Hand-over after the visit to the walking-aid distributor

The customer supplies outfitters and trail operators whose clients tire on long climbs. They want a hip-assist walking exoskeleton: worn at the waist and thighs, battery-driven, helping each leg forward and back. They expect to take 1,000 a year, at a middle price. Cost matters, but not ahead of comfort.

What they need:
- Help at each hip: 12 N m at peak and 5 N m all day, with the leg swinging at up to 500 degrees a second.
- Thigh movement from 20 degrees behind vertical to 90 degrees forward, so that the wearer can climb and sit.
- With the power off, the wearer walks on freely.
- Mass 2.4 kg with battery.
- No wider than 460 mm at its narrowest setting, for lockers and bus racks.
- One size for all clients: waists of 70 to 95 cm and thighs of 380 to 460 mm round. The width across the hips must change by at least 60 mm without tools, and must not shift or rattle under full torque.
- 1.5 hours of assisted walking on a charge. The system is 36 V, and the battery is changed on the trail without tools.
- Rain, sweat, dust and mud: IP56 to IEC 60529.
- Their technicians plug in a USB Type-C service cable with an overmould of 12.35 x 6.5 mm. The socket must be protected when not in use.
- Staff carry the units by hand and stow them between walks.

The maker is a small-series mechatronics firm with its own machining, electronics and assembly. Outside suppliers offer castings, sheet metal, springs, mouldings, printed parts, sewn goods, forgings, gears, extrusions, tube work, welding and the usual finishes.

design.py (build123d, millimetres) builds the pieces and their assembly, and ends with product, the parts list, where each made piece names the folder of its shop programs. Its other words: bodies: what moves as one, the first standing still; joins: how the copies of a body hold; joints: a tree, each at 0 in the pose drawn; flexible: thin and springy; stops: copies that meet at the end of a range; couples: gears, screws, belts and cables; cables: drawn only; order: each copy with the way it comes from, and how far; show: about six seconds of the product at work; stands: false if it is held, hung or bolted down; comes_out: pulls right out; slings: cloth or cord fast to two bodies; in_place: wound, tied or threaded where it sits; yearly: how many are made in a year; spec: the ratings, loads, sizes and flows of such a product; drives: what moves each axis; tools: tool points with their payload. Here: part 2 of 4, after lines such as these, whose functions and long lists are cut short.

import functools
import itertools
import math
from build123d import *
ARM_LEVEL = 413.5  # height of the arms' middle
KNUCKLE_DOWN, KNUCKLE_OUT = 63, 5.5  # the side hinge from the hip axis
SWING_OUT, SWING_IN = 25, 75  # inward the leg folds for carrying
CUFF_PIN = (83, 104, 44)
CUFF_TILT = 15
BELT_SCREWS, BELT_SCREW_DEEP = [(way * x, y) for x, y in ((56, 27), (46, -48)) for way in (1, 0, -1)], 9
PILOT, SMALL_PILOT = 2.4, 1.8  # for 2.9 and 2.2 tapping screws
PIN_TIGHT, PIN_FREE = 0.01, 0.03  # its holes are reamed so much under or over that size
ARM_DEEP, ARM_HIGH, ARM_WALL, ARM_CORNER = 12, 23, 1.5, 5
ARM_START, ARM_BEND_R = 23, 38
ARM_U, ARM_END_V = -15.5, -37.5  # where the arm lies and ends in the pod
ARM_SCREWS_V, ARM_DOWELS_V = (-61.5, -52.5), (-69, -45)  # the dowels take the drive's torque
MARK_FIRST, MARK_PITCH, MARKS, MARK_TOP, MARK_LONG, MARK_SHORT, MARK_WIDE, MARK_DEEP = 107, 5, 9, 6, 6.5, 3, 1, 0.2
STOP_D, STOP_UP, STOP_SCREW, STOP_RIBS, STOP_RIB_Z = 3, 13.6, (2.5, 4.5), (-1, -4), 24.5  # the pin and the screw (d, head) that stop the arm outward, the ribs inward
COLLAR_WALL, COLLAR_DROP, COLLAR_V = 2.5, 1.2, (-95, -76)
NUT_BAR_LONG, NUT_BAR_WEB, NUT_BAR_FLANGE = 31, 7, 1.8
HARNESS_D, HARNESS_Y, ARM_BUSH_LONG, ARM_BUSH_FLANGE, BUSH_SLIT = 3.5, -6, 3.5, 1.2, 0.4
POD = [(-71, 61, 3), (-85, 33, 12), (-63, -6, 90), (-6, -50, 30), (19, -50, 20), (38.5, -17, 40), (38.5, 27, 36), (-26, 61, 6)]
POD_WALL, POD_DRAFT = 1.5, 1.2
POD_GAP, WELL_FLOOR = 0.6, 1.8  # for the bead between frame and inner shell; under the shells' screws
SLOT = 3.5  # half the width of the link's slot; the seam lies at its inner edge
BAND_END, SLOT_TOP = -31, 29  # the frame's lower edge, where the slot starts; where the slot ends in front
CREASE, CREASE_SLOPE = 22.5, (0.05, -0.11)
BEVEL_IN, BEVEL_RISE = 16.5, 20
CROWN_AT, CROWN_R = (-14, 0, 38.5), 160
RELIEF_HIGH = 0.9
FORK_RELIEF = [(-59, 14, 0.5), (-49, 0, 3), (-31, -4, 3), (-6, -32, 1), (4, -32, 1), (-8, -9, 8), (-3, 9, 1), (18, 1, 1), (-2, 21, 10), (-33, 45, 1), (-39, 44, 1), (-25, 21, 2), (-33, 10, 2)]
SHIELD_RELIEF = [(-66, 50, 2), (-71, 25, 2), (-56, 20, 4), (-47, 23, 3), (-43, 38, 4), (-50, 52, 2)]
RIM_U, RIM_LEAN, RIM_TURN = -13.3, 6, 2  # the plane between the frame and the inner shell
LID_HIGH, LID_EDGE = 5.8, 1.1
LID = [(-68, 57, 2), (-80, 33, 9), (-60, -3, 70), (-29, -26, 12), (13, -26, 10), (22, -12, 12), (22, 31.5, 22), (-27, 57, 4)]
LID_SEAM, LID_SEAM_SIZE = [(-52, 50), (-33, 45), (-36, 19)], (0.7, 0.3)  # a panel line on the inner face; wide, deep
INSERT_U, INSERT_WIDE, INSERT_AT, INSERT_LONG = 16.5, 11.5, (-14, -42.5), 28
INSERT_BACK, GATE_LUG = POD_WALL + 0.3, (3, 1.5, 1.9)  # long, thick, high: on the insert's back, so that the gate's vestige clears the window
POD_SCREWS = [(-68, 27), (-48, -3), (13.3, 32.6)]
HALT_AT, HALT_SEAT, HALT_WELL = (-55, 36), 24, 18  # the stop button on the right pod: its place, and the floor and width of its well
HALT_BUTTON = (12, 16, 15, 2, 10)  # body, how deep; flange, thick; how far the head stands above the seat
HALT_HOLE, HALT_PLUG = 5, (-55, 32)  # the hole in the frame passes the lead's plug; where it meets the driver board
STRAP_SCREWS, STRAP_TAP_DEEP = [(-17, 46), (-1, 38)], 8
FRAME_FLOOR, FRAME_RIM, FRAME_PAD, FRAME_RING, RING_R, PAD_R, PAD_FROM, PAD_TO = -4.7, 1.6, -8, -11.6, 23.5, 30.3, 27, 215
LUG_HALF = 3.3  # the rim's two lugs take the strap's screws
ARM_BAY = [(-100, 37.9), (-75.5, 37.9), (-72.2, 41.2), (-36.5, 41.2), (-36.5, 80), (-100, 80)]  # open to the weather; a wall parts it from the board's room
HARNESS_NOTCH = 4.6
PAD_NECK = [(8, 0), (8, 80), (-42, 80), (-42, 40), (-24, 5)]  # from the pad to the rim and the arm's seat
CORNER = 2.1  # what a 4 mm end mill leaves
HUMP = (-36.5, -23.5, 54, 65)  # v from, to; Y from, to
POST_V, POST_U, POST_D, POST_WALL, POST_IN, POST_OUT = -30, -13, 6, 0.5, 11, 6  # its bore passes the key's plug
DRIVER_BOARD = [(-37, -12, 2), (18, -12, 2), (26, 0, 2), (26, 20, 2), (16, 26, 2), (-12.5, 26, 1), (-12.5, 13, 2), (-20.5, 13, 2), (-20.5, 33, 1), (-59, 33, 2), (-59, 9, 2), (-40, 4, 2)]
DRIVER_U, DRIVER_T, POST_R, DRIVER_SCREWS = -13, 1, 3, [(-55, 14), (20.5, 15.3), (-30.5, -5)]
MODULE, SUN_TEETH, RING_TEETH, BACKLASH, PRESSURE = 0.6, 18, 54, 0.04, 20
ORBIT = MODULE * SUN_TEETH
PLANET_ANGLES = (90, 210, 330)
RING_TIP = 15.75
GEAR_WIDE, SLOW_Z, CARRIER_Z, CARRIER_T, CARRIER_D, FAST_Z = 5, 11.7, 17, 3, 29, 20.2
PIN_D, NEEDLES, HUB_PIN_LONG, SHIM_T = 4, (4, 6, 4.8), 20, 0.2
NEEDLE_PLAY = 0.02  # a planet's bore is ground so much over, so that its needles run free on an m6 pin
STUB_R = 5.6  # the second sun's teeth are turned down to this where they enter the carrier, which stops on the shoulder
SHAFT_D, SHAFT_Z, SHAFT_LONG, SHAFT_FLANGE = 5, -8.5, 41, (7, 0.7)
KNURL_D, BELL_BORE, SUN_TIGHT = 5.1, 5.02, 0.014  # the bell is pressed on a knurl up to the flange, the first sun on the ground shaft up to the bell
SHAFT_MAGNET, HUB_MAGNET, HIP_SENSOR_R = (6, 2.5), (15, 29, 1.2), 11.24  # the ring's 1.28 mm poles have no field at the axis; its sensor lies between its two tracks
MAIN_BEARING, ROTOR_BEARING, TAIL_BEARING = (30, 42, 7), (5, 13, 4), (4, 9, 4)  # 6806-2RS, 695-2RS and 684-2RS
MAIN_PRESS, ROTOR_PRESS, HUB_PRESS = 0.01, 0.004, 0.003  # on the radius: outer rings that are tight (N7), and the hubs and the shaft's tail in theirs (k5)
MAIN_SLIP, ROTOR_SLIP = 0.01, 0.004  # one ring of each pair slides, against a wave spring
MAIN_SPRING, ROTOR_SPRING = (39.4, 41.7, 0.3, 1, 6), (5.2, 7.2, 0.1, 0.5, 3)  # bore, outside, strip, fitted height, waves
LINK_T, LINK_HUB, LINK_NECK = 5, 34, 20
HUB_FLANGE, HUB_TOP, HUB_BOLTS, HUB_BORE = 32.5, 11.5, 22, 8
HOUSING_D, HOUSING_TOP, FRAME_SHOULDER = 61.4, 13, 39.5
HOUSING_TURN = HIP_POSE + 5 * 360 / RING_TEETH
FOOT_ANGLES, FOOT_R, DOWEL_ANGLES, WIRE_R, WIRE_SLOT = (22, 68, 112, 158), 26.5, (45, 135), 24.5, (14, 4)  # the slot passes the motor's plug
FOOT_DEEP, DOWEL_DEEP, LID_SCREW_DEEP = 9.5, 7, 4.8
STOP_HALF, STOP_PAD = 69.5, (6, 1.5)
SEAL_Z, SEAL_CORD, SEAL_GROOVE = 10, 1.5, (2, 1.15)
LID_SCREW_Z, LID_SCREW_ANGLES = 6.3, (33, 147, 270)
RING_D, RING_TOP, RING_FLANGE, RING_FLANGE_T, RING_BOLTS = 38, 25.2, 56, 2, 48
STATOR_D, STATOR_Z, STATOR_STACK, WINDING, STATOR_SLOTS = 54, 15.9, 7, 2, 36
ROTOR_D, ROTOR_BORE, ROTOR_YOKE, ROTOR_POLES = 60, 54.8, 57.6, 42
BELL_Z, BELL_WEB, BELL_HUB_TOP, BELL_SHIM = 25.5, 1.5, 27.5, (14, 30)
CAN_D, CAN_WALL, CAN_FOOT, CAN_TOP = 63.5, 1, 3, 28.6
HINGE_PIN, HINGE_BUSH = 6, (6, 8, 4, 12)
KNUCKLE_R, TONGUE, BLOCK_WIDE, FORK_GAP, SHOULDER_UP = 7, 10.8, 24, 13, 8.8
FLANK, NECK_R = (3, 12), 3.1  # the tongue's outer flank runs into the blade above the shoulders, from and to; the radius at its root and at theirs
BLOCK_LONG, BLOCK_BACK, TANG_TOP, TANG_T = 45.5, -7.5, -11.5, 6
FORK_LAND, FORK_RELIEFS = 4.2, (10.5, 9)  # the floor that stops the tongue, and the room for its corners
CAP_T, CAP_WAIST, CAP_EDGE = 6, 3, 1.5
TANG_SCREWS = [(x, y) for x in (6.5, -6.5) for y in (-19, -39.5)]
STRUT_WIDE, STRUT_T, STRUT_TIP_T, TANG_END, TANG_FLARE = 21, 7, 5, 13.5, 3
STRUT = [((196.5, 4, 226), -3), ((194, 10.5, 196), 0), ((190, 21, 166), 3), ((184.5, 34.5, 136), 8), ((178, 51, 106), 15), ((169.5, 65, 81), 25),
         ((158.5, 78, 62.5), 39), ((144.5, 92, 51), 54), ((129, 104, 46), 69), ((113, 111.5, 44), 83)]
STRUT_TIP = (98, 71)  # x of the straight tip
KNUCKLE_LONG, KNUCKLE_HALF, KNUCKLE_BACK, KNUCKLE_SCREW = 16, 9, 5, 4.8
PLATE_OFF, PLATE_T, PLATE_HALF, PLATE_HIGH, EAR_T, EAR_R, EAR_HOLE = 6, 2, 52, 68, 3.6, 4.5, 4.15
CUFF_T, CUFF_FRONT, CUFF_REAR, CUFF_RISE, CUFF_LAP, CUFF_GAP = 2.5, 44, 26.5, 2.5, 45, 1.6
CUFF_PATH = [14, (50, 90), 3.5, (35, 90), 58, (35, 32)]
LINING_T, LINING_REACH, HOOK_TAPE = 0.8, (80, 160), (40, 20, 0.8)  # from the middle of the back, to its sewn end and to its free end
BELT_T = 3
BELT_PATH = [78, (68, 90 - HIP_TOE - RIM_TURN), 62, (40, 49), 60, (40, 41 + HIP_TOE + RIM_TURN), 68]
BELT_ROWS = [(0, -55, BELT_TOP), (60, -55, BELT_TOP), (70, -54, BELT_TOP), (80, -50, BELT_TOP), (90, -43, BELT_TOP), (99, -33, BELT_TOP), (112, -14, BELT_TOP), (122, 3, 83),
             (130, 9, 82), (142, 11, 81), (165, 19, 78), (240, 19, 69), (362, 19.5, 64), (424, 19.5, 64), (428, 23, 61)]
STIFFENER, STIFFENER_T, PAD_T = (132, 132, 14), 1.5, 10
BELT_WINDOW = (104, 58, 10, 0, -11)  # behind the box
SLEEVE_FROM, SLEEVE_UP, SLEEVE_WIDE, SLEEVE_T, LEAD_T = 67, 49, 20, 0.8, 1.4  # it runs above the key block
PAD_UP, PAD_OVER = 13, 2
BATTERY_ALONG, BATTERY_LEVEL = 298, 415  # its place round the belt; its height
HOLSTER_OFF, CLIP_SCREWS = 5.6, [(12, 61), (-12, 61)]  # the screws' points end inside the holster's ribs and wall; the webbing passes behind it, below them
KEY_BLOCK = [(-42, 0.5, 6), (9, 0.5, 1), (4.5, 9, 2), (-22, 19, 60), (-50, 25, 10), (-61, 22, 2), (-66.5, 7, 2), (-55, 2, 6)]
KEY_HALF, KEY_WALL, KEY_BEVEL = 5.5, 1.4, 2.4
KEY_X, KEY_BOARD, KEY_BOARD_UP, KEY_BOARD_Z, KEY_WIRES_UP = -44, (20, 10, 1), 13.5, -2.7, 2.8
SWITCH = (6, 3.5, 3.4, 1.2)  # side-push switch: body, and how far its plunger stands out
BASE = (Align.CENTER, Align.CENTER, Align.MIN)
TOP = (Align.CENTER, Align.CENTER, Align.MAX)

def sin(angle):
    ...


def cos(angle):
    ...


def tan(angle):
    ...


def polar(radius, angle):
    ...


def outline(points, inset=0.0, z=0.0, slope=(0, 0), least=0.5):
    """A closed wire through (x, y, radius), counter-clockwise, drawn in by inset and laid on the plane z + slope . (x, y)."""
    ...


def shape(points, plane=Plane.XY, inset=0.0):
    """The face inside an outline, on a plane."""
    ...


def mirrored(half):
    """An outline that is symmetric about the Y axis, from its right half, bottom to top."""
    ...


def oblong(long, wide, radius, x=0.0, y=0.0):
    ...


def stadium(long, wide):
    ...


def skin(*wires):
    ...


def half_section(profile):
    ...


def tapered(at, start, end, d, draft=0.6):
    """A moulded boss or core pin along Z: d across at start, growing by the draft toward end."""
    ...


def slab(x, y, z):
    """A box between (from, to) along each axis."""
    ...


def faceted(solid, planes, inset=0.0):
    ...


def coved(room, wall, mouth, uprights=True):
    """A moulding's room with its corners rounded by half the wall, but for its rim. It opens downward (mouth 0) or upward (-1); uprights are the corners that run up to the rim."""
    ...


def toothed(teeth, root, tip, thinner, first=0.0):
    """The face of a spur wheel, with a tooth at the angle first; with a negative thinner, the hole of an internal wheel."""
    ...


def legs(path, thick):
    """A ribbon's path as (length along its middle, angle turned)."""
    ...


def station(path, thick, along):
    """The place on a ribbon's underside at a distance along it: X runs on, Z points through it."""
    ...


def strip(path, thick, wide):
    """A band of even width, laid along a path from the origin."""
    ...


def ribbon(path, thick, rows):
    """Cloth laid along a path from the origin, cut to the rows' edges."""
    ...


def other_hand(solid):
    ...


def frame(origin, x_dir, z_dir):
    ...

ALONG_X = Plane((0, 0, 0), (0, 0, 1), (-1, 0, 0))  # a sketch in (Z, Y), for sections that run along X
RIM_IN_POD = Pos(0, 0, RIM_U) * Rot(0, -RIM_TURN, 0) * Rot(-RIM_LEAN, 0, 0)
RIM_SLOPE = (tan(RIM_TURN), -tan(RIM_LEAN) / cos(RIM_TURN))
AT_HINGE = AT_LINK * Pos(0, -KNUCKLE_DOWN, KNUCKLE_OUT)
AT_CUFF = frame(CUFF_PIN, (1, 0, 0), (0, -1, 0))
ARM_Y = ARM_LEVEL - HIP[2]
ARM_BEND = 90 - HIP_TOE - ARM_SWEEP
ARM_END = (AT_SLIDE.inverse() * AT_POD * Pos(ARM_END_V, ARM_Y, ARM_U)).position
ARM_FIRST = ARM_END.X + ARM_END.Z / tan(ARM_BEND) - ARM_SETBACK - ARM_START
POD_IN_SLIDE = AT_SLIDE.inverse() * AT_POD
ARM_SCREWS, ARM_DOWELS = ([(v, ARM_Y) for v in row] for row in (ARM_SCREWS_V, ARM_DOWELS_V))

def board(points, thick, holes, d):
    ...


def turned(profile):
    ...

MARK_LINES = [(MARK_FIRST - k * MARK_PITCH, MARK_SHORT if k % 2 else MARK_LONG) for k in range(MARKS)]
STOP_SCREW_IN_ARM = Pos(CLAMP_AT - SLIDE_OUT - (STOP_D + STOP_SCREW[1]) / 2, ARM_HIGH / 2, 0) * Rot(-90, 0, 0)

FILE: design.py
@functools.cache
def make_right_arm():
    with BuildPart() as arm:
        with BuildLine() as path:
            first = Line((ARM_START, 0, 0), (ARM_START + ARM_FIRST, 0, 0))
            bend = TangentArc(first @ 1, first @ 1 + Vector(ARM_BEND_R * sin(ARM_BEND), 0, ARM_BEND_R * (cos(ARM_BEND) - 1)), tangent=(1, 0, 0))
            Line(bend @ 1, ARM_END)
        for inset, mode in ((0, Mode.ADD), (ARM_WALL, Mode.SUBTRACT)):
            sweep(shape(oblong(ARM_DEEP, ARM_HIGH, ARM_CORNER), ALONG_X.offset(-ARM_START), inset), path.line, mode=mode)
        with BuildSketch(Plane.XY.offset(ARM_DEEP / 2)):
            for x, long in MARK_LINES:
                with Locations((x, MARK_TOP - long / 2)):
                    SlotOverall(long, MARK_WIDE, rotation=90)
        extrude(amount=-MARK_DEEP, mode=Mode.SUBTRACT)
        with Locations(STOP_SCREW_IN_ARM):  # at the inner end, which carries no torque
            Cylinder(STOP_SCREW[0] / 2, 4 * ARM_WALL, mode=Mode.SUBTRACT)
        for places, d in ((ARM_SCREWS, 4.5), (ARM_DOWELS, PIN_D + PIN_FREE)):
            with Locations(*(POD_IN_SLIDE * Pos(*at, ARM_U) for at in places)):
                Cylinder(d / 2, ARM_DEEP, align=BASE, mode=Mode.SUBTRACT)
    return arm.part


def make_left_arm():
    return other_hand(make_right_arm())


def make_arm_bush():
    """One closes each end of an arm. The harness is laid in through a slit, which the tube presses shut"""
    section = oblong(ARM_DEEP, ARM_HIGH, ARM_CORNER)
    with BuildPart() as bush:
        extrude(shape(section, inset=0.4), -ARM_BUSH_FLANGE)
        add(skin(*(outline(section, ARM_WALL + less, z) for less, z in ((-0.25, 0), (-0.15, ARM_BUSH_LONG - 1), (0.4, ARM_BUSH_LONG)))))
        with Locations((0, HARNESS_Y)):
            Cylinder(HARNESS_D / 2, 3 * ARM_BUSH_LONG, mode=Mode.SUBTRACT)
            Box(BUSH_SLIT, ARM_HIGH, 3 * ARM_BUSH_LONG, align=(Align.CENTER, Align.MAX, Align.CENTER), mode=Mode.SUBTRACT)
    return bush.part


def collar_section():
    """In (Z, Y)."""
    with BuildSketch() as section:
        add(shape(oblong(ARM_DEEP, ARM_HIGH, ARM_CORNER, 0, -COLLAR_DROP), inset=-COLLAR_WALL))
        add(shape(oblong(ARM_DEEP, ARM_HIGH, ARM_CORNER), inset=-0.1), mode=Mode.SUBTRACT)
    return section.sketch


def make_collar():
    with BuildPart() as collar:
        extrude(ALONG_X * collar_section(), (COLLAR_V[1] - COLLAR_V[0]) / 2, both=True)
    return collar.part


NUT_BAR_V = sum(ARM_SCREWS_V) / 2
NUT_BAR_SCREWS, NUT_BAR_DOWELS = ([(v - NUT_BAR_V, 0) for v in row] for row in (ARM_SCREWS_V, ARM_DOWELS_V))
NUT_BAR_FACE = ARM_DEEP / 2 - ARM_WALL - 0.05


def nut_bar_section():
    """A T that fits the arm's bore and leaves room for the harness, in (Z, Y)."""
    with BuildSketch() as section:
        add(shape(oblong(ARM_DEEP, ARM_HIGH, ARM_CORNER), inset=ARM_DEEP / 2 - NUT_BAR_FACE))
        for side in (1, -1):
            add(shape(oblong(20, 20, 1, NUT_BAR_FACE - NUT_BAR_FLANGE - 10, side * (NUT_BAR_WEB / 2 + 10))), mode=Mode.SUBTRACT)
    return section.sketch


def make_nut_bar():
    """It is bonded in the arm, lined up by a pin through the dowels' holes"""
    with BuildPart() as bar:
        extrude(ALONG_X * nut_bar_section(), NUT_BAR_LONG / 2, both=True)
        for places, d in ((NUT_BAR_SCREWS, 4), (NUT_BAR_DOWELS, PIN_D + 0.1)):
            with Locations(*places):
                Hole(d / 2)
    return bar.part


# ---------------------------------------------------------------- Hip pod
@functools.cache
def pod_skin(inset):
    """The outer shell as a solid: a side wall, a bevel and a crown."""
    crease = CREASE - 0.36 * inset
    rings = [outline(POD, inset, -SLOT - (inset > 0)), outline(POD, inset + POD_DRAFT, crease, CREASE_SLOPE, 1.5), outline(POD, inset + POD_DRAFT + BEVEL_IN, crease + BEVEL_RISE, CREASE_SLOPE, 1.5)]
    crown = Pos(CROWN_AT) * Pos(0, 0, -CROWN_R) * Rot(0, 90, 0) * Solid.make_sphere(CROWN_R - inset)
    return (skin(*rings) & crown).solid()


def link_slot():
    """The gap at the seam that the link swings in."""
    return skin(*(outline([(-50, BAND_END - lean), (-50, -70), (60, -70), (60, SLOT_TOP - lean), (0, SLOT_TOP - lean), (0, BAND_END - lean)], z=z) for z, lean in ((-SLOT - 1, 0), (SLOT, 0.4))))


INSERT_IN_POD = Pos(*INSERT_AT, INSERT_U) * Rot(90, 0, 0)


def insert_prism(inset, draft=0.6, low=-16, high=40, point=4.5):
    """The red insert seen from below: a strip with a pointed upper end."""
    half, wide = INSERT_LONG / 2, INSERT_WIDE / 2
    return skin(*(outline([(-half, 0, 2), (point - half, -wide, 2), (half, -wide, 1), (half, wide, 1), (point - half, wide, 2)], inset - (z + 10) * tan(draft), z, least=0.8) for z in (low, high)))


def pod_bosses():
    return [(tapered(at, -SLOT, CROWN_AT[2], 5.4) & pod_skin(POD_WALL / 4)).solid() for at in POD_SCREWS]


@functools.cache
def outer_shell_blank():
    with BuildPart() as shell:
        add(pod_skin(0))
        for relief in (FORK_RELIEF, SHIELD_RELIEF):
            add(Solid.extrude(shape(relief, Plane.XY.offset(8)), (0, 0, 40)) & pod_skin(-RELIEF_HIGH))
        add(coved(pod_skin(POD_WALL), POD_WALL, 0), mode=Mode.SUBTRACT)
        add(pod_bosses())
        add([tapered(at, 19, -SLOT - 1, PILOT - 0.3) for at in POD_SCREWS], mode=Mode.SUBTRACT)
        add([link_slot(), INSERT_IN_POD * insert_prism(0)], mode=Mode.SUBTRACT)
    return shell.part


def make_right_outer_shell():
    """It has a well for the stop button, with a flat floor under the button's flange"""
    top = CROWN_AT[2]
    with BuildPart() as shell:
        add(outer_shell_blank())
        add((tapered(HALT_AT, HALT_SEAT - POD_WALL, top, HALT_WELL + 2 * POD_WALL) & pod_skin(POD_WALL / 4)).solid())
        add(tapered(HALT_AT, HALT_SEAT, top, HALT_WELL), mode=Mode.SUBTRACT)
        with Locations(HALT_AT):
            Cylinder(HALT_BUTTON[0] / 2 + 0.1, 60, mode=Mode.SUBTRACT)
    return shell.part


def make_left_outer_shell():
    return other_hand(outer_shell_blank())


def pod_prism(inset):
    """The pod's outline as a prism, in the red insert's axes."""
    return INSERT_IN_POD.inverse() * Solid.extrude(shape(POD, Plane.XY.offset(INSERT_U - 30), inset), (0, 0, 60))


def pod_layer(inner, outer):
    return pod_prism(outer) - pod_prism(inner)


def gate_lug():
    long, thick, high = GATE_LUG
    post = skin(*(outline(oblong(long, thick, 0, 0, (thick - INSERT_WIDE) / 2), 0.06 - z * tan(1), z) for z in (1, -6)))
    return post & pod_layer(INSERT_BACK + high, INSERT_BACK)


def make_red_insert():
    with BuildPart() as insert:
        add(insert_prism(0.03, 0) & pod_layer(INSERT_BACK, -0.5))
        add(gate_lug())
        groove = [Solid.extrude(shape([(-8.5 + k, 0, 1), (-6.8 + k, k - 3.2, 1), (20, k - 3.2), (20, 3.2 - k), (-6.8 + k, 3.2 - k, 1)], Plane.XY.offset(-16)), (0, 0, 30)) for k in (0, 1.2)]
        add((groove[0] - groove[1]) & pod_layer(0.3, -2), mode=Mode.SUBTRACT)
    return insert.part


def frame_room():
    """What lies on the frame's side of the inner shell's rim."""
    return skin(*(outline([(-120, BAND_END - lean), (80, BAND_END - lean), (80, 90), (-120, 90)], z=z, slope=slope) for z, slope, lean in ((RIM_U - POD_GAP, RIM_SLOPE, 0.1), (2, (0, 0), 0.8))))


@functools.cache
def lid_skin(inset):
    """The inner shell as a solid: a shallow lid on the frame, with a skirt below it."""
    return skin(outline(POD, inset - 0.3, -SLOT + (inset > 0)), outline(POD, inset + 0.2, RIM_U - POD_GAP - LID_EDGE + 0.9 * inset, RIM_SLOPE), outline(LID, 0.45 * inset, RIM_U - LID_HIGH + inset, RIM_SLOPE))


STRAP_POSTS = [(RIM_IN_POD * Pos(*at)).position for at in STRAP_SCREWS]
ARM_SEAT = ARM_U + ARM_DEEP / 2
COLLAR_SEAT = ARM_SEAT + COLLAR_WALL + 0.2


def collar_room():
    return Solid.extrude(shape([(-100, ARM_BAY[0][1]), (COLLAR_V[1], ARM_BAY[0][1], CORNER), (COLLAR_V[1], 80), (-100, 80)], Plane.XY.offset(COLLAR_SEAT)), (0, 0, -30))


def arm_rooms():
    """What the collar and the arm take of the inner shell."""
    return [Solid.extrude(shape(oblong(ARM_DEEP, ARM_HIGH, ARM_CORNER, ARM_U, ARM_Y - drop), ALONG_X.offset(-end), inset), (-long, 0, 0))
            for drop, end, inset, long in ((COLLAR_DROP, COLLAR_V[1] + 0.2, -COLLAR_WALL - 0.2, 20), (0, ARM_END_V + 0.3, -0.3, 45))]


def lid_wells(inset):
    return [tapered(at, FRAME_FLOOR - inset * WELL_FLOOR / POD_WALL, -30, 9 - 2 * inset, 0.8) for at in POD_SCREWS]


def lid_rooms():
    """Two walls part them; they meet the frame's lower rim and its wall round the arm's bay"""
    levels = ((-2, -0.35), (-30, -0.15))
    bay = [skin(*(outline(ARM_BAY, way * (FRAME_RIM / 2 + more) - FRAME_RIM / 2, z) for z, more in levels)) for way in (-1, 1)]
    low = skin(*(outline(oblong(200, FRAME_RIM + 2 * more, 0, 0, BAND_END + FRAME_RIM / 2), z=z) for z, more in levels))
    skirt, *upper = (lid_skin(POD_WALL) - [bay[0] - bay[1], low]).solids().sort_by(Axis.Y)
    return [coved(skirt, POD_WALL, -1, uprights=False), *(coved(room, POD_WALL, -1) for room in upper)]


def lid_seam():
    (wide, deep), face = LID_SEAM_SIZE, RIM_U - LID_HIGH
    corner = Vector(LID_SEAM[1])
    aside = sum(((Vector(end) - corner).normalized() * wide for end in LID_SEAM[::2]), Vector())
    line = [*LID_SEAM, *((x + aside.X, y + aside.Y) for x, y in reversed(LID_SEAM))]
    return skin(*(outline(line, z=z, slope=RIM_SLOPE) for z in (face - 1, face + deep)))


@functools.cache
def make_right_inner_shell():
    with BuildPart() as shell:
        add(lid_skin(0))
        add(lid_rooms(), mode=Mode.SUBTRACT)
        add(frame_room(), mode=Mode.SUBTRACT)
        spacers = [faceted(tapered((p.X, p.Y), -5, -30, 7, 1), [Plane(RIM_IN_POD)]) for p in STRAP_POSTS]
        add([boss & lid_skin(POD_WALL / 4) for boss in lid_wells(0) + spacers])
        add(lid_wells(POD_WALL), mode=Mode.SUBTRACT)
        for places, d in ((POD_SCREWS, 3.2), ([(p.X, p.Y - 0.4) for p in STRAP_POSTS], 4.2)):
            with Locations(*places):
                Cylinder(d / 2, 80, mode=Mode.SUBTRACT)
        add([*arm_rooms(), lid_seam()], mode=Mode.SUBTRACT)
    return shell.part


def make_left_inner_shell():
    return other_hand(make_right_inner_shell())


FOOT_SCREWS = [polar(FOOT_R, a + HOUSING_TURN) for a in FOOT_ANGLES]
FOOT_DOWELS = [polar(FOOT_R, a + HOUSING_TURN) for a in DOWEL_ANGLES]
WIRE_HOLE = polar(WIRE_R, 90 + HOUSING_TURN)
WIRE_WAY = Rot(0, 0, HOUSING_TURN) * Pos(0, WIRE_R)
BORE_R, SLIP_R, SEAT_TOP = MAIN_BEARING[1] / 2 - MAIN_PRESS, MAIN_BEARING[1] / 2 + MAIN_SLIP, SLOT + MAIN_BEARING[2]


def frame_outline():
    with BuildSketch() as plan:
        add(shape(POD))
        add(shape(oblong(HUMP[1] - HUMP[0], HUMP[3] - HUMP[2], 1, (HUMP[0] + HUMP[1]) / 2, (HUMP[2] + HUMP[3]) / 2)))
        split(bisect_by=Plane((0, BAND_END, 0), z_dir=(0, 1, 0)))
        fillet(plan.vertices().filter_by_position(Axis.X, HUMP[0] - 0.1, HUMP[1] + 0.1).filter_by_position(Axis.Y, HUMP[2], HUMP[3] - 1.5), 2.1)
    return plan.sketch


def eased(region):
    """A pocket's plan with its corners rounded."""
    with BuildSketch() as plan:
        add(region)
        ways = {v: [e.tangent_at(v.center()) for e in plan.edges() if v in e.vertices()] for v in plan.vertices()}
        fillet([v for v, (first, *others) in ways.items() if any(abs(first.dot(way)) < 0.99 for way in others)], CORNER)
    return plan.sketch


def frame_pad():
    """Round the bearing, and under the drive's foot."""
    with BuildSketch() as pad:
        Circle(PAD_R)
        add(shape([(0, 0), polar(60, PAD_TO), polar(90, (PAD_FROM + PAD_TO) / 2 + 180), polar(60, PAD_FROM)]), mode=Mode.SUBTRACT)
        Circle(RING_R)
        add(shape(PAD_NECK))
        with Locations(*DRIVER_SCREWS):
            Circle(POST_R)
    return pad.sketch


def frame_posts():
    return [Pos(*at) * Face(Wire.make_circle(POST_R)) for at in DRIVER_SCREWS]


def board_room(inset):
    """The plan of the sealed room, drawn in from the outside of its rim."""
    with BuildSketch() as room:
        add(shape(POD, inset=inset))
        split(bisect_by=Plane((0, BAND_END + inset, 0), z_dir=(0, 1, 0)))
        add(shape(ARM_BAY, inset=-inset), mode=Mode.SUBTRACT)
    return room.sketch

def frame_pocket():
    """The room inside the rim, less the hump under the key block's post and the lugs."""
    with BuildSketch() as pocket:
        add(board_room(FRAME_RIM))
        (x0, y0, _), (x1, y1, _) = STRAP_POSTS
        add(shape([(HUMP[0], HUMP[2]), (x0 - LUG_HALF, HUMP[2]), (x0 - LUG_HALF, y0 - LUG_HALF), (x0 + LUG_HALF, y0 - LUG_HALF), (x0 + LUG_HALF, 80), (HUMP[0], 80)]), mode=Mode.SUBTRACT)
        add(shape(oblong(2 * LUG_HALF, 40, 0, x1, y1 + 20 - LUG_HALF)), mode=Mode.SUBTRACT)
    return pocket.sketch


def harness_notch():
    return shape(oblong(4 * FRAME_RIM, HARNESS_NOTCH, 0, HUMP[0] + FRAME_RIM / 2, ARM_Y + HARNESS_Y))


@functools.cache
def pod_frame_blank():
    """The dark band of the pod: it carries the arm, the drive, the inner bearing and both shells."""
    pocket, ring = eased(frame_pocket()), Face(Wire.make_circle(RING_R)) + frame_posts()[1]
    levels = [(FRAME_FLOOR, eased(frame_pocket() - frame_pad())), (FRAME_PAD, eased(frame_pocket() - ring) - frame_posts()[::2]), (FRAME_RING, pocket - frame_posts()), (DRIVER_U, pocket + harness_notch()),
              (ARM_SEAT, eased(shape(ARM_BAY)))]
    with BuildPart() as piece:
        extrude(Plane.XY.offset(-SLOT) * frame_outline(), -30)
        split(bisect_by=Plane(RIM_IN_POD))
        for level, region in levels:
            extrude(Plane.XY.offset(level) * region, 30, dir=(0, 0, -1), mode=Mode.SUBTRACT)
        add(collar_room(), mode=Mode.SUBTRACT)
        revolve(half_section([(0, -20), (FRAME_SHOULDER / 2, -20), (FRAME_SHOULDER / 2, -SEAT_TOP), (BORE_R, -SEAT_TOP), (BORE_R, -SLOT - 0.4), (BORE_R + 0.4, -SLOT), (0, -SLOT)]), Axis.Z, mode=Mode.SUBTRACT)
        for places, d in ((FOOT_SCREWS, 3.4), (FOOT_DOWELS, 3 + PIN_FREE), (ARM_SCREWS, 4.5), (ARM_DOWELS, PIN_D - PIN_TIGHT), (POD_SCREWS, 3.4), (DRIVER_SCREWS, 2.5)):
            with Locations(*places):
                Cylinder(d / 2, 60, mode=Mode.SUBTRACT)
        extrude(WIRE_WAY * shape(stadium(*WIRE_SLOT)), -20, mode=Mode.SUBTRACT)
        with Locations(*(RIM_IN_POD * Pos(*at) for at in STRAP_SCREWS)):
            Cylinder(3 / 2, STRAP_TAP_DEEP, align=BASE, mode=Mode.SUBTRACT)
        with Locations(Pos(POST_V, HUMP[3], POST_U) * Rot(90, 0, 0)):
            Cylinder(POST_D / 2 + 0.05, POST_IN + 0.5, align=BASE, mode=Mode.SUBTRACT)
    return piece.part


def make_right_pod_frame():
    with BuildPart() as piece:
        add(pod_frame_blank())
        with Locations(HALT_AT):  # for the stop button's lead
            Cylinder(HALT_HOLE / 2, 60, mode=Mode.SUBTRACT)
    return piece.part


def make_left_pod_frame():
    return other_hand(pod_frame_blank())


@functools.cache
def make_right_pod_gasket():
    """A bead that is laid on the frame's rim, and round the harness in its notch, and cured; the inner shell presses it by a quarter"""
    with BuildPart() as bead:
        extrude(board_room(0.2) - board_room(FRAME_RIM - 0.2), -30)
        split(bisect_by=Plane(RIM_IN_POD), keep=Keep.BOTTOM)
        add(slab((HUMP[0] + 0.2, HUMP[0] + FRAME_RIM - 0.2), (ARM_Y + HARNESS_Y - HARNESS_NOTCH / 2, ARM_Y + HARNESS_Y + HARNESS_NOTCH / 2), (-30, DRIVER_U)))
        split(bisect_by=Plane(RIM_IN_POD).offset(-POD_GAP / 0.75))
        with Locations((HUMP[0], ARM_Y + HARNESS_Y, ARM_U)):
            Cylinder(HARNESS_D / 2, 10, rotation=(0, 90, 0), mode=Mode.SUBTRACT)
    return bead.part


def make_left_pod_gasket():
    return other_hand(make_right_pod_gasket())


def driver_layout(side):
    """The driver board's outline and screws, seen from its parts' side: 1 right, -1 left."""
    return [(-side * x, y, r) for x, y, r in DRIVER_BOARD][::-side], [(-side * x, y) for x, y in DRIVER_SCREWS]


def make_right_driver_board():
    return board(driver_layout(1)[0], DRIVER_T, driver_layout(1)[1], 2.7)


def make_left_driver_board():
    return board(driver_layout(-1)[0], DRIVER_T, driver_layout(-1)[1], 2.7)


# ---------------------------------------------------------------- Key block on top of each pod
@functools.cache
def key_skin(inset):
    rings = ((inset, -(inset > 0)), (inset + 0.15, KEY_HALF - KEY_BEVEL - 0.4 * inset), (KEY_BEVEL + 0.4 * inset, KEY_HALF - inset))
    return skin(*(outline(KEY_BLOCK, *ring, least=0.5 + inset / 4) for ring in rings))


def key_openings():
    """The seat of the post and the key's opening, half in each shell."""
    post = Solid.make_cylinder(POST_D / 2 + 0.05, POST_OUT + 1, Plane((0, -1, 0), z_dir=(0, 1, 0)))
    return [post, Pos(KEY_X, 0, 0) * Rot(90, 0, 0) * skin(*(outline(stadium(8.3, 4.3), z=z) for z in (-2.6, 1)))]


@functools.cache
def make_key_shell_a():
    with BuildPart() as shell:
        add(key_skin(0))
        add(coved(key_skin(KEY_WALL), KEY_WALL, 0), mode=Mode.SUBTRACT)
        add(skin(*(outline([(-4.5, 0), (12, 0), (12, POST_OUT - 0.3), (-4.5, POST_OUT - 0.3)], -z * tan(1), z) for z in (0, KEY_HALF - 1))) & key_skin(KEY_WALL / 4))  # saddle for the post
        add([tapered((KEY_X + x, KEY_BOARD_UP), -KEY_BOARD_Z, KEY_HALF - 1, 3, 2) for x in (7, -7)])  # pads for the board
        add(key_openings(), mode=Mode.SUBTRACT)
    return shell.part


def make_key_shell_b():
    return other_hand(make_key_shell_a())


KEY_STEM = KEY_BOARD_UP - KEY_BOARD[1] / 2 - SWITCH[3]


def make_key():
    """Z points down, out of the key block."""
    with BuildPart() as key:
        add(skin(outline(stadium(8, 4), z=-2.2), outline(stadium(8, 4), z=0.5), outline(stadium(4.5, 3), z=4)))
        extrude(shape(stadium(10, 5.6), Plane.XY.offset(-2.2)), -0.8)
        extrude(shape(stadium(4, 3), Plane.XY.offset(-3)), 3 - KEY_STEM)
    return key.part


def make_key_board():
    return board(oblong(*KEY_BOARD[:2], 1), KEY_BOARD[2], [], 0)


def make_key_post():
    with BuildPart() as post:
        Cylinder(POST_D / 2, POST_IN + POST_OUT, align=BASE)
        Hole(POST_D / 2 - POST_WALL)
    return post.part


# ---------------------------------------------------------------- Hip drive
SEAT_R = MAIN_BEARING[0] / 2 + HUB_PRESS
SPIGOT_R, TAIL_R, TAIL_TOP = ROTOR_BEARING[1] / 2, TAIL_BEARING[1] / 2 - ROTOR_PRESS, SHAFT_Z + TAIL_BEARING[2]
SPIGOT_END, HUB_PIN_Z = TAIL_TOP + 0.05, SLOW_Z + GEAR_WIDE - HUB_PIN_LONG
ROTOR_BEARING_Z = BELL_HUB_TOP + SHAFT_FLANGE[1] + ROTOR_SPRING[3]
GROOVE_R = HOUSING_D / 2 - SEAL_GROOVE[1]
RING_BOLT_PLACES = [polar(RING_BOLTS / 2, 60 * k) for k in range(6)]
HUB_BOLT_PLACES = [polar(HUB_BOLTS / 2, 60 * k) for k in range(6)]
PLANET_PLACES = [polar(ORBIT, a) for a in PLANET_ANGLES]
HUB_BOLT_SEAT = -SEAT_TOP + 3.2

# The motor cover stops on the foot's shoulder. The bearing slides in the bore against a wave spring under the ring gear's flange,
# and its retaining compound cures under that preload, so that the ring can't creep.
HOUSING = [(SLIP_R + 0.3, -SLOT), (CAN_D / 2, -SLOT, 0.3), (CAN_D / 2, CAN_FOOT), (HOUSING_D / 2, CAN_FOOT), (HOUSING_D / 2, SEAL_Z - SEAL_GROOVE[0] / 2), (GROOVE_R, SEAL_Z - SEAL_GROOVE[0] / 2), (GROOVE_R, SEAL_Z + SEAL_GROOVE[0] / 2),
           (HOUSING_D / 2, SEAL_Z + SEAL_GROOVE[0] / 2), (HOUSING_D / 2, HOUSING_TOP, 0.5), (RING_FLANGE / 2 + 0.02, HOUSING_TOP, 0.3), (RING_FLANGE / 2 + 0.02, HUB_TOP),
           (SLIP_R, HUB_TOP), (SLIP_R, SLOT + 0.5), (SLIP_R + 0.3, SLOT)]
OUTPUT_HUB = [(HUB_BORE / 2, SPIGOT_END), (SPIGOT_R - 0.015, SPIGOT_END, 0.3), (SPIGOT_R - 0.015, LINK_T / 2), (HUB_FLANGE / 2, LINK_T / 2), (HUB_FLANGE / 2, SLOT), (SEAT_R, SLOT), (SEAT_R, HUB_TOP, 0.6), (HUB_BORE / 2, HUB_TOP)]
PILOT_R, PILOT_END = HUB_MAGNET[0] / 2 - 0.02, -SEAT_TOP - 1
INNER_HUB = [(HUB_BORE / 2, PILOT_END), (PILOT_R, PILOT_END, 0.3), (PILOT_R, -SEAT_TOP), (SEAT_R, -SEAT_TOP, 0.4), (SEAT_R, -SLOT), (HUB_FLANGE / 2, -SLOT), (HUB_FLANGE / 2, -LINK_T / 2), (SPIGOT_R, -LINK_T / 2, 0.3),
             (SPIGOT_R, TAIL_TOP - 0.2), (TAIL_R, TAIL_TOP - 0.2, 0.3), (TAIL_R, SHAFT_Z), (HUB_BORE / 2, SHAFT_Z)]
RING = [(RING_TIP, HUB_TOP), (RING_FLANGE / 2, HUB_TOP, 0.3), (RING_FLANGE / 2, HUB_TOP + RING_FLANGE_T), (RING_D / 2 + 1, HUB_TOP + RING_FLANGE_T), (RING_D / 2 + 1, STATOR_Z), (RING_D / 2 - 0.02, STATOR_Z),
        (RING_D / 2 - 0.02, RING_TOP, 0.4), (RING_TIP, RING_TOP)]
BELL_SPIGOT, BELL_TOP = STATOR_Z + STATOR_STACK + 1, BELL_Z + BELL_WEB
BELL = [(BELL_BORE / 2, BELL_Z), (ROTOR_BORE / 2, BELL_Z), (ROTOR_BORE / 2, BELL_SPIGOT), (ROTOR_YOKE / 2 - 0.02, BELL_SPIGOT, 0.3), (ROTOR_YOKE / 2 - 0.02, RING_TOP), (ROTOR_D / 2, RING_TOP), (ROTOR_D / 2, RING_TOP + 0.5),
        (ROTOR_D / 2 - 1.8, BELL_TOP), (5, BELL_TOP), (5, BELL_HUB_TOP), (BELL_BORE / 2, BELL_HUB_TOP, 0.2)]
CAN_BORE, CAN_SEAT = CAN_D / 2 - CAN_WALL, ROTOR_BEARING_Z + ROTOR_BEARING[2]
MOTOR_COVER = [(0, CAN_SEAT + 0.4), (SPIGOT_R - 1.2, CAN_SEAT + 0.4), (SPIGOT_R - 1.2, CAN_SEAT), (SPIGOT_R - ROTOR_PRESS, CAN_SEAT), (SPIGOT_R - ROTOR_PRESS, BELL_TOP + 0.6, 0.3), (CAN_BORE - 2.2, BELL_TOP + 0.6), (CAN_BORE, BELL_TOP - 1), (CAN_BORE, CAN_FOOT, 0.4),
               (CAN_D / 2, CAN_FOOT), (CAN_D / 2, BELL_TOP - 0.5), (CAN_D / 2 - 2.8, CAN_TOP), (SPIGOT_R + 2, CAN_TOP), (SPIGOT_R + 2, CAN_SEAT + 1.5, 0.6), (0, CAN_SEAT + 1.5)]
STOP_FACE = LINK_NECK / 2 + STOP_PAD[1]
STOP_PADS = [Rot(0, 0, 270 + side * STOP_HALF) * Pos(23.3, side * STOP_FACE, 0) * Rot(side * 90, 0, 0) for side in (1, -1)]


def link_sweep():
    """What the link and its stop pads take of the housing's foot."""
    edge = (Rot(0, 0, 270 + STOP_HALF) * Pos(50, STOP_FACE)).position
    return shape([(0, STOP_FACE / sin(STOP_HALF)), (-edge.X, edge.Y), (-edge.X, -50), (edge.X, -50), (edge.X, edge.Y)], Plane.XY.offset(SLOT))


def radial(angle, radius, z):
    return Rot(0, 0, angle) * Pos(radius, 0, z) * Rot(0, 90, 0)


def make_drive_housing():
    with BuildPart() as housing:
        revolve(half_section(HOUSING), Axis.Z)
        extrude(link_sweep(), -10, mode=Mode.SUBTRACT)
        extrude(Pos(0, WIRE_R) * shape(stadium(*WIRE_SLOT)), 20, both=True, mode=Mode.SUBTRACT)
        for places, d, deep in (([polar(FOOT_R, a) for a in FOOT_ANGLES], 3, FOOT_DEEP), ([polar(FOOT_R, a) for a in DOWEL_ANGLES], 3 - PIN_TIGHT, DOWEL_DEEP)):
            with Locations(*((*at, -SLOT) for at in places)):
                Cylinder(d / 2, deep, align=BASE, mode=Mode.SUBTRACT)
        with Locations(*((*at, HUB_TOP) for at in RING_BOLT_PLACES)):
            Cylinder(2.5 / 2, 10, align=TOP, mode=Mode.SUBTRACT)
        with Locations(*(radial(a, HOUSING_D / 2, LID_SCREW_Z) for a in LID_SCREW_ANGLES)):
            Cylinder(2.5 / 2, 2 * LID_SCREW_DEEP, mode=Mode.SUBTRACT)
    return housing.part


def make_motor_cover():
    with BuildPart() as cover:
        revolve(half_section(MOTOR_COVER), Axis.Z)
        with Locations(*(radial(a, CAN_D / 2, LID_SCREW_Z) for a in LID_SCREW_ANGLES)):
            Cylinder(2.7 / 2, 6, mode=Mode.SUBTRACT)
    return cover.part


def ring_teeth():
    return toothed(RING_TEETH, RING_TIP, MODULE * (RING_TEETH / 2 + 1.25), -BACKLASH, 90)


def pinion_teeth(thinner=BACKLASH):
    return toothed(SUN_TEETH, MODULE * (SUN_TEETH / 2 - 1.25), MODULE * (SUN_TEETH / 2 + 1), thinner)


SPLINE_R = MODULE * (SUN_TEETH / 2 - 1)


def spline():
    """The second sun's own teeth key it into the first carrier."""
    return toothed(SUN_TEETH, SPLINE_R, STUB_R + 0.04, -0.02)


def make_ring_gear():
    with BuildPart() as ring:
        revolve(half_section(RING), Axis.Z)
        extrude(ring_teeth(), RING_TOP + 1, mode=Mode.SUBTRACT)
        with Locations(*((*at, HUB_TOP + RING_FLANGE_T) for at in RING_BOLT_PLACES)):
            Cylinder(2.7 / 2, 6, align=TOP, mode=Mode.SUBTRACT)
            Cone(0, 5.7 / 2, 5.7 / 2, align=TOP, mode=Mode.SUBTRACT)
        extrude(Pos(0, WIRE_R) * shape(stadium(*WIRE_SLOT)), RING_TOP, mode=Mode.SUBTRACT)
    return ring.part


PLANET, FIRST_SUN, SECOND_SUN = (NEEDLES[1] + NEEDLE_PLAY, GEAR_WIDE), (SHAFT_D - SUN_TIGHT, BELL_Z - FAST_Z), (SHAFT_D + 0.06, CARRIER_Z + CARRIER_T - SLOW_Z, CARRIER_T)  # bore, width, length of the stub


def pinion(bore, wide, stub=0):
    with BuildPart() as wheel:
        extrude(pinion_teeth(), wide)
        revolve(half_section([(0, 0), (bore / 2 + 0.3, 0), (bore / 2, 0.3), (bore / 2, wide), (0, wide)]), Axis.Z, mode=Mode.SUBTRACT)
        if stub:
            revolve(half_section([(STUB_R, wide - stub), (10, wide - stub), (10, wide), (STUB_R - 0.3, wide), (STUB_R, wide - 0.3)]), Axis.Z, mode=Mode.SUBTRACT)
    return wheel.part


def lead_ins(places, d):
    """Chamfers of 0.3 on holes; each place's Z points out of the work."""
    return [place * Solid.make_cone(d / 2 + 0.3, 0, d / 2 + 0.3, Plane.YX) for place in places]


def make_planet():
    return pinion(*PLANET)


def make_first_sun():
    return pinion(*FIRST_SUN)


def make_second_sun():
    return pinion(*SECOND_SUN)


def make_first_carrier():
    """Its pins are pressed down to the anvil, flush with its underside."""
    with BuildPart() as carrier:
        Cylinder(CARRIER_D / 2, CARRIER_T, align=BASE)
        extrude(spline(), CARRIER_T, mode=Mode.SUBTRACT)
        with Locations(*PLANET_PLACES):
            Cylinder((PIN_D - PIN_TIGHT) / 2, 3 * CARRIER_T, mode=Mode.SUBTRACT)
        add(lead_ins([Pos(*at, CARRIER_T) for at in PLANET_PLACES], PIN_D), mode=Mode.SUBTRACT)
    return carrier.part


def make_output_hub():
    """The second stage's carrier; its three pins dowel the link too, and are pressed until they stop in the inner hub."""
    with BuildPart() as hub:
        revolve(half_section(OUTPUT_HUB), Axis.Z)
        for places, d in ((PLANET_PLACES, PIN_D - PIN_TIGHT), (HUB_BOLT_PLACES, 3)):
            with Locations(*places):
                Cylinder(d / 2, 40, mode=Mode.SUBTRACT)
        add(lead_ins([Pos(*at, HUB_TOP) for at in PLANET_PLACES], PIN_D), mode=Mode.SUBTRACT)
    return hub.part


def make_thrust_plate():
    """Hard strip between the output hub and the second stage's wheels."""
    with BuildPart() as plate:
        Cylinder(CARRIER_D / 2, SHIM_T, align=BASE)
        Hole(SHAFT_D / 2 + 0.5)
        with Locations(*PLANET_PLACES):
            Hole(PIN_D / 2 + 0.1)
    return plate.part


def make_inner_hub():
    with BuildPart() as hub:
        revolve(half_section(INNER_HUB), Axis.Z)
        with Locations(*((*at, HUB_BOLT_SEAT) for at in HUB_BOLT_PLACES)):
            Cylinder(3.4 / 2, 20, mode=Mode.SUBTRACT)
            Cylinder(6 / 2, 5, align=TOP, mode=Mode.SUBTRACT)
        with Locations(*((*at, HUB_PIN_Z) for at in PLANET_PLACES)):
            Cylinder(PIN_D / 2 + 0.1, 2, align=BASE, mode=Mode.SUBTRACT)
    return hub.part


def make_rotor_bell():
    return turned(BELL)


# A wave washer on the flange holds the tail's shoulder on the inner bearing; outward it goes solid after 0.4, before the bell can touch.
KNURL, FLANGE_TOP, TAIL_LONG = (BELL_Z - SHAFT_Z, BELL_HUB_TOP - SHAFT_Z), BELL_HUB_TOP + SHAFT_FLANGE[1] - SHAFT_Z, TAIL_BEARING[2]
TAIL_D, HEAD_D = TAIL_BEARING[0] + 2 * HUB_PRESS, ROTOR_BEARING[0] - 2 * ROTOR_SLIP
SHAFT = [(0, 0), (TAIL_D / 2, 0, 0.3), (TAIL_D / 2, TAIL_LONG), (SHAFT_D / 2, TAIL_LONG), (SHAFT_D / 2, KNURL[0]), (KNURL_D / 2, KNURL[0]), (KNURL_D / 2, KNURL[1]), (SHAFT_FLANGE[0] / 2, KNURL[1]),
         (SHAFT_FLANGE[0] / 2, FLANGE_TOP), (HEAD_D / 2, FLANGE_TOP), (HEAD_D / 2, SHAFT_LONG, 0.3), (0, SHAFT_LONG)]


def make_rotor_shaft():
    return turned(SHAFT)


# ---------------------------------------------------------------- Link, side hinge, strut and cuff
def tongue_side():
    """In (Z, Y) from the hinge pin: a round nose between two flats, which meet the fork's floor at the ends of the swing."""
    flat = lambda angle, along: (KNUCKLE_R * sin(angle) + along * cos(angle), along * sin(angle) - KNUCKLE_R * cos(angle))
    apex = flat(SWING_OUT, -KNUCKLE_R * tan((SWING_OUT + SWING_IN) / 2))
    inner, outer = -KNUCKLE_OUT - LINK_T / 2, LINK_T / 2 - KNUCKLE_OUT
    return [(*apex, KNUCKLE_R + 0.4), (*flat(SWING_OUT, 4.5), 1), (KNUCKLE_R, FLANK[0], 4), (outer, FLANK[1], NECK_R), (outer, FLANK[1] + NECK_R, 0), (inner, SHOULDER_UP, 0), (*flat(-SWING_IN, -4.5), 1)]


def link_face():
    shoulder = SHOULDER_UP - KNUCKLE_DOWN
    with BuildSketch() as face:
        Circle(LINK_HUB / 2)
        add(shape(mirrored([(TONGUE / 2, -KNUCKLE_DOWN - 10), (TONGUE / 2, shoulder, NECK_R), (LINK_NECK / 2, shoulder, 1), (LINK_NECK / 2, 0)])))
        fillet(face.vertices().filter_by_position(Axis.Y, -LINK_HUB / 2, -1), 8)
    return face.sketch


def make_hip_link():
    with BuildPart() as link:
        add(slab((-LINK_HUB, LINK_HUB), (SHOULDER_UP - KNUCKLE_DOWN, LINK_HUB), (-LINK_T / 2, LINK_T / 2)))
        extrude(shape(tongue_side(), Plane(Pos(0, -KNUCKLE_DOWN, KNUCKLE_OUT) * Location(ALONG_X))), LINK_NECK / 2, both=True)
        extrude(link_face(), 20, both=True, mode=Mode.INTERSECT)
        for places, d in (([(0, 0)], 2 * SPIGOT_R), (PLANET_PLACES, PIN_D + PIN_FREE), (HUB_BOLT_PLACES, 3.4)):
            with Locations(*places):
                Cylinder(d / 2, 20, mode=Mode.SUBTRACT)
        with Locations((0, 0, LINK_T / 2)):
            Cone(SPIGOT_R, SPIGOT_R + 0.4, 0.4, align=TOP, mode=Mode.SUBTRACT)
        with Locations((0, -KNUCKLE_DOWN, KNUCKLE_OUT)):
            Cylinder((HINGE_PIN - PIN_TIGHT) / 2, 20, rotation=(0, 90, 0), mode=Mode.SUBTRACT)
    return link.part


def countersinks(places, screw_d):
    """Holes with the countersinks of ISO 10642 heads, each on a location whose Z points out of the work."""
    return [place * solid for place in places for solid in (Solid.make_cone(1.13 * screw_d, 0, 1.13 * screw_d, Plane.YX), Solid.make_cylinder(screw_d / 2 + 0.2, 8, Plane.YX))]


BLOCK_SIDE = [(BLOCK_BACK, -BLOCK_LONG, 1.5), (-TANG_T / 2, -BLOCK_LONG), (-TANG_T / 2, TANG_TOP, 3.1), (KNUCKLE_R, TANG_TOP, 1), (KNUCKLE_R, KNUCKLE_R, KNUCKLE_R), (BLOCK_BACK, KNUCKLE_R, KNUCKLE_R)]


def make_strut_block():
    with BuildPart() as block:
        extrude(shape(BLOCK_SIDE, ALONG_X), BLOCK_WIDE / 2, both=True)
        across = (-FORK_GAP / 2, FORK_GAP / 2)
        add(slab(across, (-KNUCKLE_R, 10), (-10, 10)), mode=Mode.SUBTRACT)
        for side, deep in zip((1, -1), FORK_RELIEFS):
            extrude(shape(oblong(FORK_GAP, 10, CORNER, 0, -side * (FORK_LAND + 5)), Plane.XZ.offset(deep)), -deep, mode=Mode.SUBTRACT)
        Cylinder(HINGE_BUSH[1] / 2, 2 * BLOCK_WIDE, rotation=(0, 90, 0), mode=Mode.SUBTRACT)
        add(countersinks([Pos(*at, BLOCK_BACK) * Rot(180, 0, 0) for at in TANG_SCREWS], 3), mode=Mode.SUBTRACT)
    return block.part


def make_clamp_plate():
    top, half = TANG_TOP - 0.5, BLOCK_WIDE / 2
    points = mirrored([(half, -BLOCK_LONG, 2), (half, 9 - BLOCK_LONG, 2), (half - CAP_WAIST, 12 - BLOCK_LONG, 3.1), (half - CAP_WAIST, top - 12, 3.1), (half, top - 9, 2), (half, top, 2)])
    with BuildPart() as plate:
        extrude(shape(points, Plane.XY.offset(TANG_T / 2)), CAP_T)
        chamfer(plate.edges().group_by(Axis.Z)[-1], CAP_EDGE)
        with Locations(*TANG_SCREWS):
            Cylinder(3 / 2, 40, mode=Mode.SUBTRACT)
    return plate.part


AT_STRUT = frame(AT_HINGE.position, (-1, 1, 0), (1, 1, 0))  # Z is the way its mould opens
HINGE_IN_STRUT, CUFF_IN_STRUT = AT_STRUT.inverse() * AT_HINGE, AT_STRUT.inverse() * AT_CUFF
STRUT_TIP_Y = CUFF_PIN[1] + KNUCKLE_BACK + STRUT_TIP_T / 2


def strut_sections():
    """Planes across the strut from the block to the tip: X across its width, Y through its thickness, Z along it."""
    root = Plane(AT_HINGE * Pos(0, -BLOCK_LONG - TANG_FLARE, 0) * Rot(90, 0, 0))
    tip = Plane((STRUT_TIP[0], STRUT_TIP_Y, CUFF_PIN[2]), (0, 0, 1), (-1, 0, 0))
    middle = [root.origin, *(Vector(p) for p, _ in STRUT), tip.origin]
    planes = [root]
    for before, here, after, (_, turn) in zip(middle, middle[1:], middle[2:], STRUT):
        way = ((here - before).normalized() + (after - here).normalized()).normalized()
        planes.append(Plane(here, Vector(cos(turn), sin(turn), 0).cross(way).normalized(), way))
    return [Plane(AT_STRUT.inverse() * Location(plane)) for plane in (*planes, tip)]


@functools.cache
def strut_blank():
    planes, tang, tip = strut_sections(), stadium(STRUT_WIDE - 0.4, TANG_T), stadium(STRUT_WIDE, STRUT_TIP_T)
    sections = [stadium(STRUT_WIDE, STRUT_T + (STRUT_TIP_T - STRUT_T) * k / (len(planes) - 1)) for k in range(len(planes))]
    tang_end, tip_end = TANG_END - BLOCK_LONG - TANG_FLARE, STRUT_TIP[0] - STRUT_TIP[1]
    with BuildPart() as strut:
        loft([shape(section, plane) for section, plane in zip(sections, planes)])
        add(Location(planes[0]) * skin(outline(tang, 1.6, tang_end), outline(tang, 0, tang_end + 1.6), outline(tang, 0, -TANG_FLARE), outline(sections[0])))
        add(Location(planes[-1]) * skin(outline(tip), *(outline(tip, 2 * (1 - cos(a)), tip_end - 2 + 2 * sin(a)) for a in (0, 30, 60, 85))))
    return strut.part


STRUT_HOLES = [*(HINGE_IN_STRUT * Pos(*at, TANG_T / 2) for at in TANG_SCREWS), *(CUFF_IN_STRUT * Pos(0, y, -KNUCKLE_BACK) for y in (KNUCKLE_SCREW, -KNUCKLE_SCREW))]


@functools.cache
def make_right_strut():
    with BuildPart() as strut:
        add(strut_blank())
        with Locations(*STRUT_HOLES):
            Cylinder(3.2 / 2, 2 * STRUT_T + 2, mode=Mode.SUBTRACT)
    return strut.part


def make_left_strut():
    return other_hand(make_right_strut())


def knuckle_section():
    """In (Z, Y): its two flanks meet the thigh plate at the ends of the tilt."""
    flank_z = lambda y: (PLATE_OFF - y * sin(CUFF_TILT)) / cos(CUFF_TILT)
    half = [(-KNUCKLE_BACK, KNUCKLE_HALF, 1), (flank_z(KNUCKLE_HALF), KNUCKLE_HALF, 1), (flank_z(2.7), 2.7, 4)]
    return shape([*((z, -y, r) for z, y, r in half), *reversed(half)])


def make_cuff_knuckle():
    with BuildPart() as knuckle:
        extrude(ALONG_X * knuckle_section(), KNUCKLE_LONG / 2, both=True)
        Cylinder((PIN_D - PIN_TIGHT) / 2, 2 * KNUCKLE_LONG, rotation=(0, 90, 0), mode=Mode.SUBTRACT)
        with Locations((0, KNUCKLE_SCREW), (0, -KNUCKLE_SCREW)):
            Cylinder(3 / 2, 30, mode=Mode.SUBTRACT)
    return knuckle.part


def thigh_room(inset):
    """The cuff's front, seen from above, grown by the plate's thickness less an inset."""
    radius, half = CUFF_PATH[1][0] + PLATE_T, CUFF_PATH[0] + CUFF_PATH[1][0] + PLATE_T
    return Solid.extrude(shape(mirrored([(half, PLATE_OFF, radius), (half, 120)]), Plane.XZ.offset(-60), inset), (0, -120, 0))


def thigh_plate_blank():
    """It spreads the strut's push over the front of the thigh"""
    with BuildPart() as plate:
        add(thigh_room(0) - thigh_room(PLATE_T))
        extrude(shape(mirrored([(26, -PLATE_HIGH / 2, 50), (PLATE_HALF, 6 - PLATE_HIGH / 2, 10), (PLATE_HALF, PLATE_HIGH / 2 - 6, 10), (26, PLATE_HIGH / 2, 50)])), 50, mode=Mode.INTERSECT)
        ear = [(-EAR_R, -EAR_R + 1, EAR_R - 0.5), (PLATE_OFF + 0.5, -EAR_R - 3), (PLATE_OFF + 0.5, EAR_R + 3), (-EAR_R, EAR_R - 1, EAR_R - 0.5)]
        for side in (1, -1):
            middle = side * (KNUCKLE_LONG / 2 + 0.2 + EAR_T / 2)
            wedge = skin(*(outline(oblong(EAR_T + 2 * (z - PLATE_OFF) * tan(0.6), 30, 0, middle), z=z) for z in (-6, PLATE_OFF + 1)))
            add(Solid.extrude(shape(ear, ALONG_X.offset(-20)), (-40, 0, 0)) & wedge)
    return plate.part


def make_thigh_plate():
    with BuildPart() as plate:
        add(thigh_plate_blank())
        Cylinder(EAR_HOLE / 2, 40, rotation=(0, 90, 0), mode=Mode.SUBTRACT)
    return plate.part


def cuff_rows(side):
    """One half of the band, from the front to the end of its tongue: the upper tongue for side 1, the lower for -1."""
    rear = sum(long for long, _ in legs(CUFF_PATH[:4], CUFF_T)) + CUFF_PATH[4] / 2
    step, end, gap = rear - CUFF_LAP - CUFF_GAP / 2, rear + CUFF_LAP - CUFF_GAP / 2, CUFF_GAP / 2
    front = [(s, -CUFF_FRONT + less, CUFF_FRONT - less) for s, less in ((0, 0), (20, 0), (45, 2))]
    rows = [(108, -CUFF_REAR - 2.5, CUFF_REAR + 2.5), (step - 2.5, -CUFF_REAR, CUFF_REAR), (step - 0.2, 2.5 - CUFF_REAR, CUFF_REAR), (step, gap - 3, CUFF_REAR), (step + 3, gap, CUFF_REAR),
            (end - 3, gap, CUFF_REAR), (end, gap + 3, CUFF_REAR - 2.5)]
    return front + [(s, CUFF_RISE + min(side * low, side * high), CUFF_RISE + max(side * low, side * high)) for s, low, high in rows]


def make_cuff_band():
    with BuildPart() as band:
        add([ribbon(CUFF_PATH, CUFF_T, cuff_rows(1)), ribbon(CUFF_PATH, CUFF_T, cuff_rows(-1)).mirror(Plane.YZ)])
    return band.part


LINING_PATH = [CUFF_PATH[4] / 2, (CUFF_PATH[3][0] - CUFF_T, 90), CUFF_PATH[2] - HOOK_TAPE[2], (CUFF_PATH[1][0] - CUFF_T, 90), CUFF_PATH[0]]
LINING_ROWS = [[(0, 1 - CUFF_REAR, CUFF_REAR - 1), (end - 4, 1 - CUFF_REAR, CUFF_REAR - 1), (end, 5 - CUFF_REAR, CUFF_REAR - 5)] for end in LINING_REACH]
HOOK_FROM = CUFF_LAP - 3 - HOOK_TAPE[0]

CUFF_DEEP = CUFF_PATH[1][0] + CUFF_PATH[2] + CUFF_PATH[3][0]


def both_ways(path, thick, forward, backward):
    with BuildPart() as strip:
        add([ribbon(path, thick, forward), ribbon(path, thick, backward).mirror(Plane.YZ)])
    return strip.part


def make_cuff_lining():
    """Loop cloth, sewn to one side of the band; the other side's tongue hooks onto it anywhere, for thighs of 340 to 510 round"""
    return both_ways(LINING_PATH, LINING_T, *LINING_ROWS)


def make_hook_tape():
    """Sewn under a tongue's end"""
    (long, wide, thick), flat, radius = HOOK_TAPE, CUFF_PATH[4] / 2 - HOOK_FROM, CUFF_PATH[3][0] - CUFF_T
    with BuildPart() as tape:
        add(strip([flat, (radius, round(math.degrees((long - flat) / radius)))], thick, wide))
    return tape.part


# ---------------------------------------------------------------- Belt, handle and straps
BELT_HOLES = [(-x, y) for x, y in BELT_SCREWS]
# Holes in the flat, (along, up, d)
BELT_PUNCHES = [*((*at, 6) for at in BELT_HOLES), *((BATTERY_ALONG + x, BATTERY_LEVEL - ARM_LEVEL + z, 2.3) for x, z in CLIP_SCREWS)]


def make_belt():
    with BuildPart() as belt:
        add(both_ways(BELT_PATH, BELT_T, BELT_ROWS, BELT_ROWS))
        for along, up, d in BELT_PUNCHES:
            with Locations(station(BELT_PATH, BELT_T, max(along, 0)) * Pos(min(along, 0), up)):
                Cylinder(d / 2, 3 * BELT_T, mode=Mode.SUBTRACT)
        extrude(shape(oblong(*BELT_WINDOW)), BELT_T, mode=Mode.SUBTRACT)
    return belt.part


SLEEVE_PATH = [BELT_PATH[0] - SLEEVE_FROM, *((leg[0] - BELT_T, leg[1]) if isinstance(leg, tuple) else leg for leg in BELT_PATH[1:])]
SLEEVE_LOW, SLEEVE_HIGH = SLEEVE_UP - SLEEVE_WIDE / 2, SLEEVE_UP + SLEEVE_WIDE / 2
SLEEVE_TAIL = BATTERY_ALONG - SLEEVE_FROM - math.radians(BELT_PATH[1][1] + BELT_PATH[3][1]) * (BELT_T + SLEEVE_T) / 2
SLEEVE_ROWS = [(0, SLEEVE_LOW, SLEEVE_HIGH), *((SLEEVE_TAIL + s, low, high) for s, low, high in ((-58, SLEEVE_LOW, SLEEVE_HIGH), (-28, 22, 46), (-20, 20, 42), (-9, -6, 36), (9, -6, 24)))]


def make_lead_sleeve():
    """It covers the battery's lead inside the belt and down the holster's back. Its upper edge is sewn; the lower one opens by hook and loop"""
    with BuildPart() as sleeve:
        add(ribbon(SLEEVE_PATH, SLEEVE_T, SLEEVE_ROWS))
    return sleeve.part


PAD_OUTLINE = oblong(*STIFFENER, 0, PAD_UP)
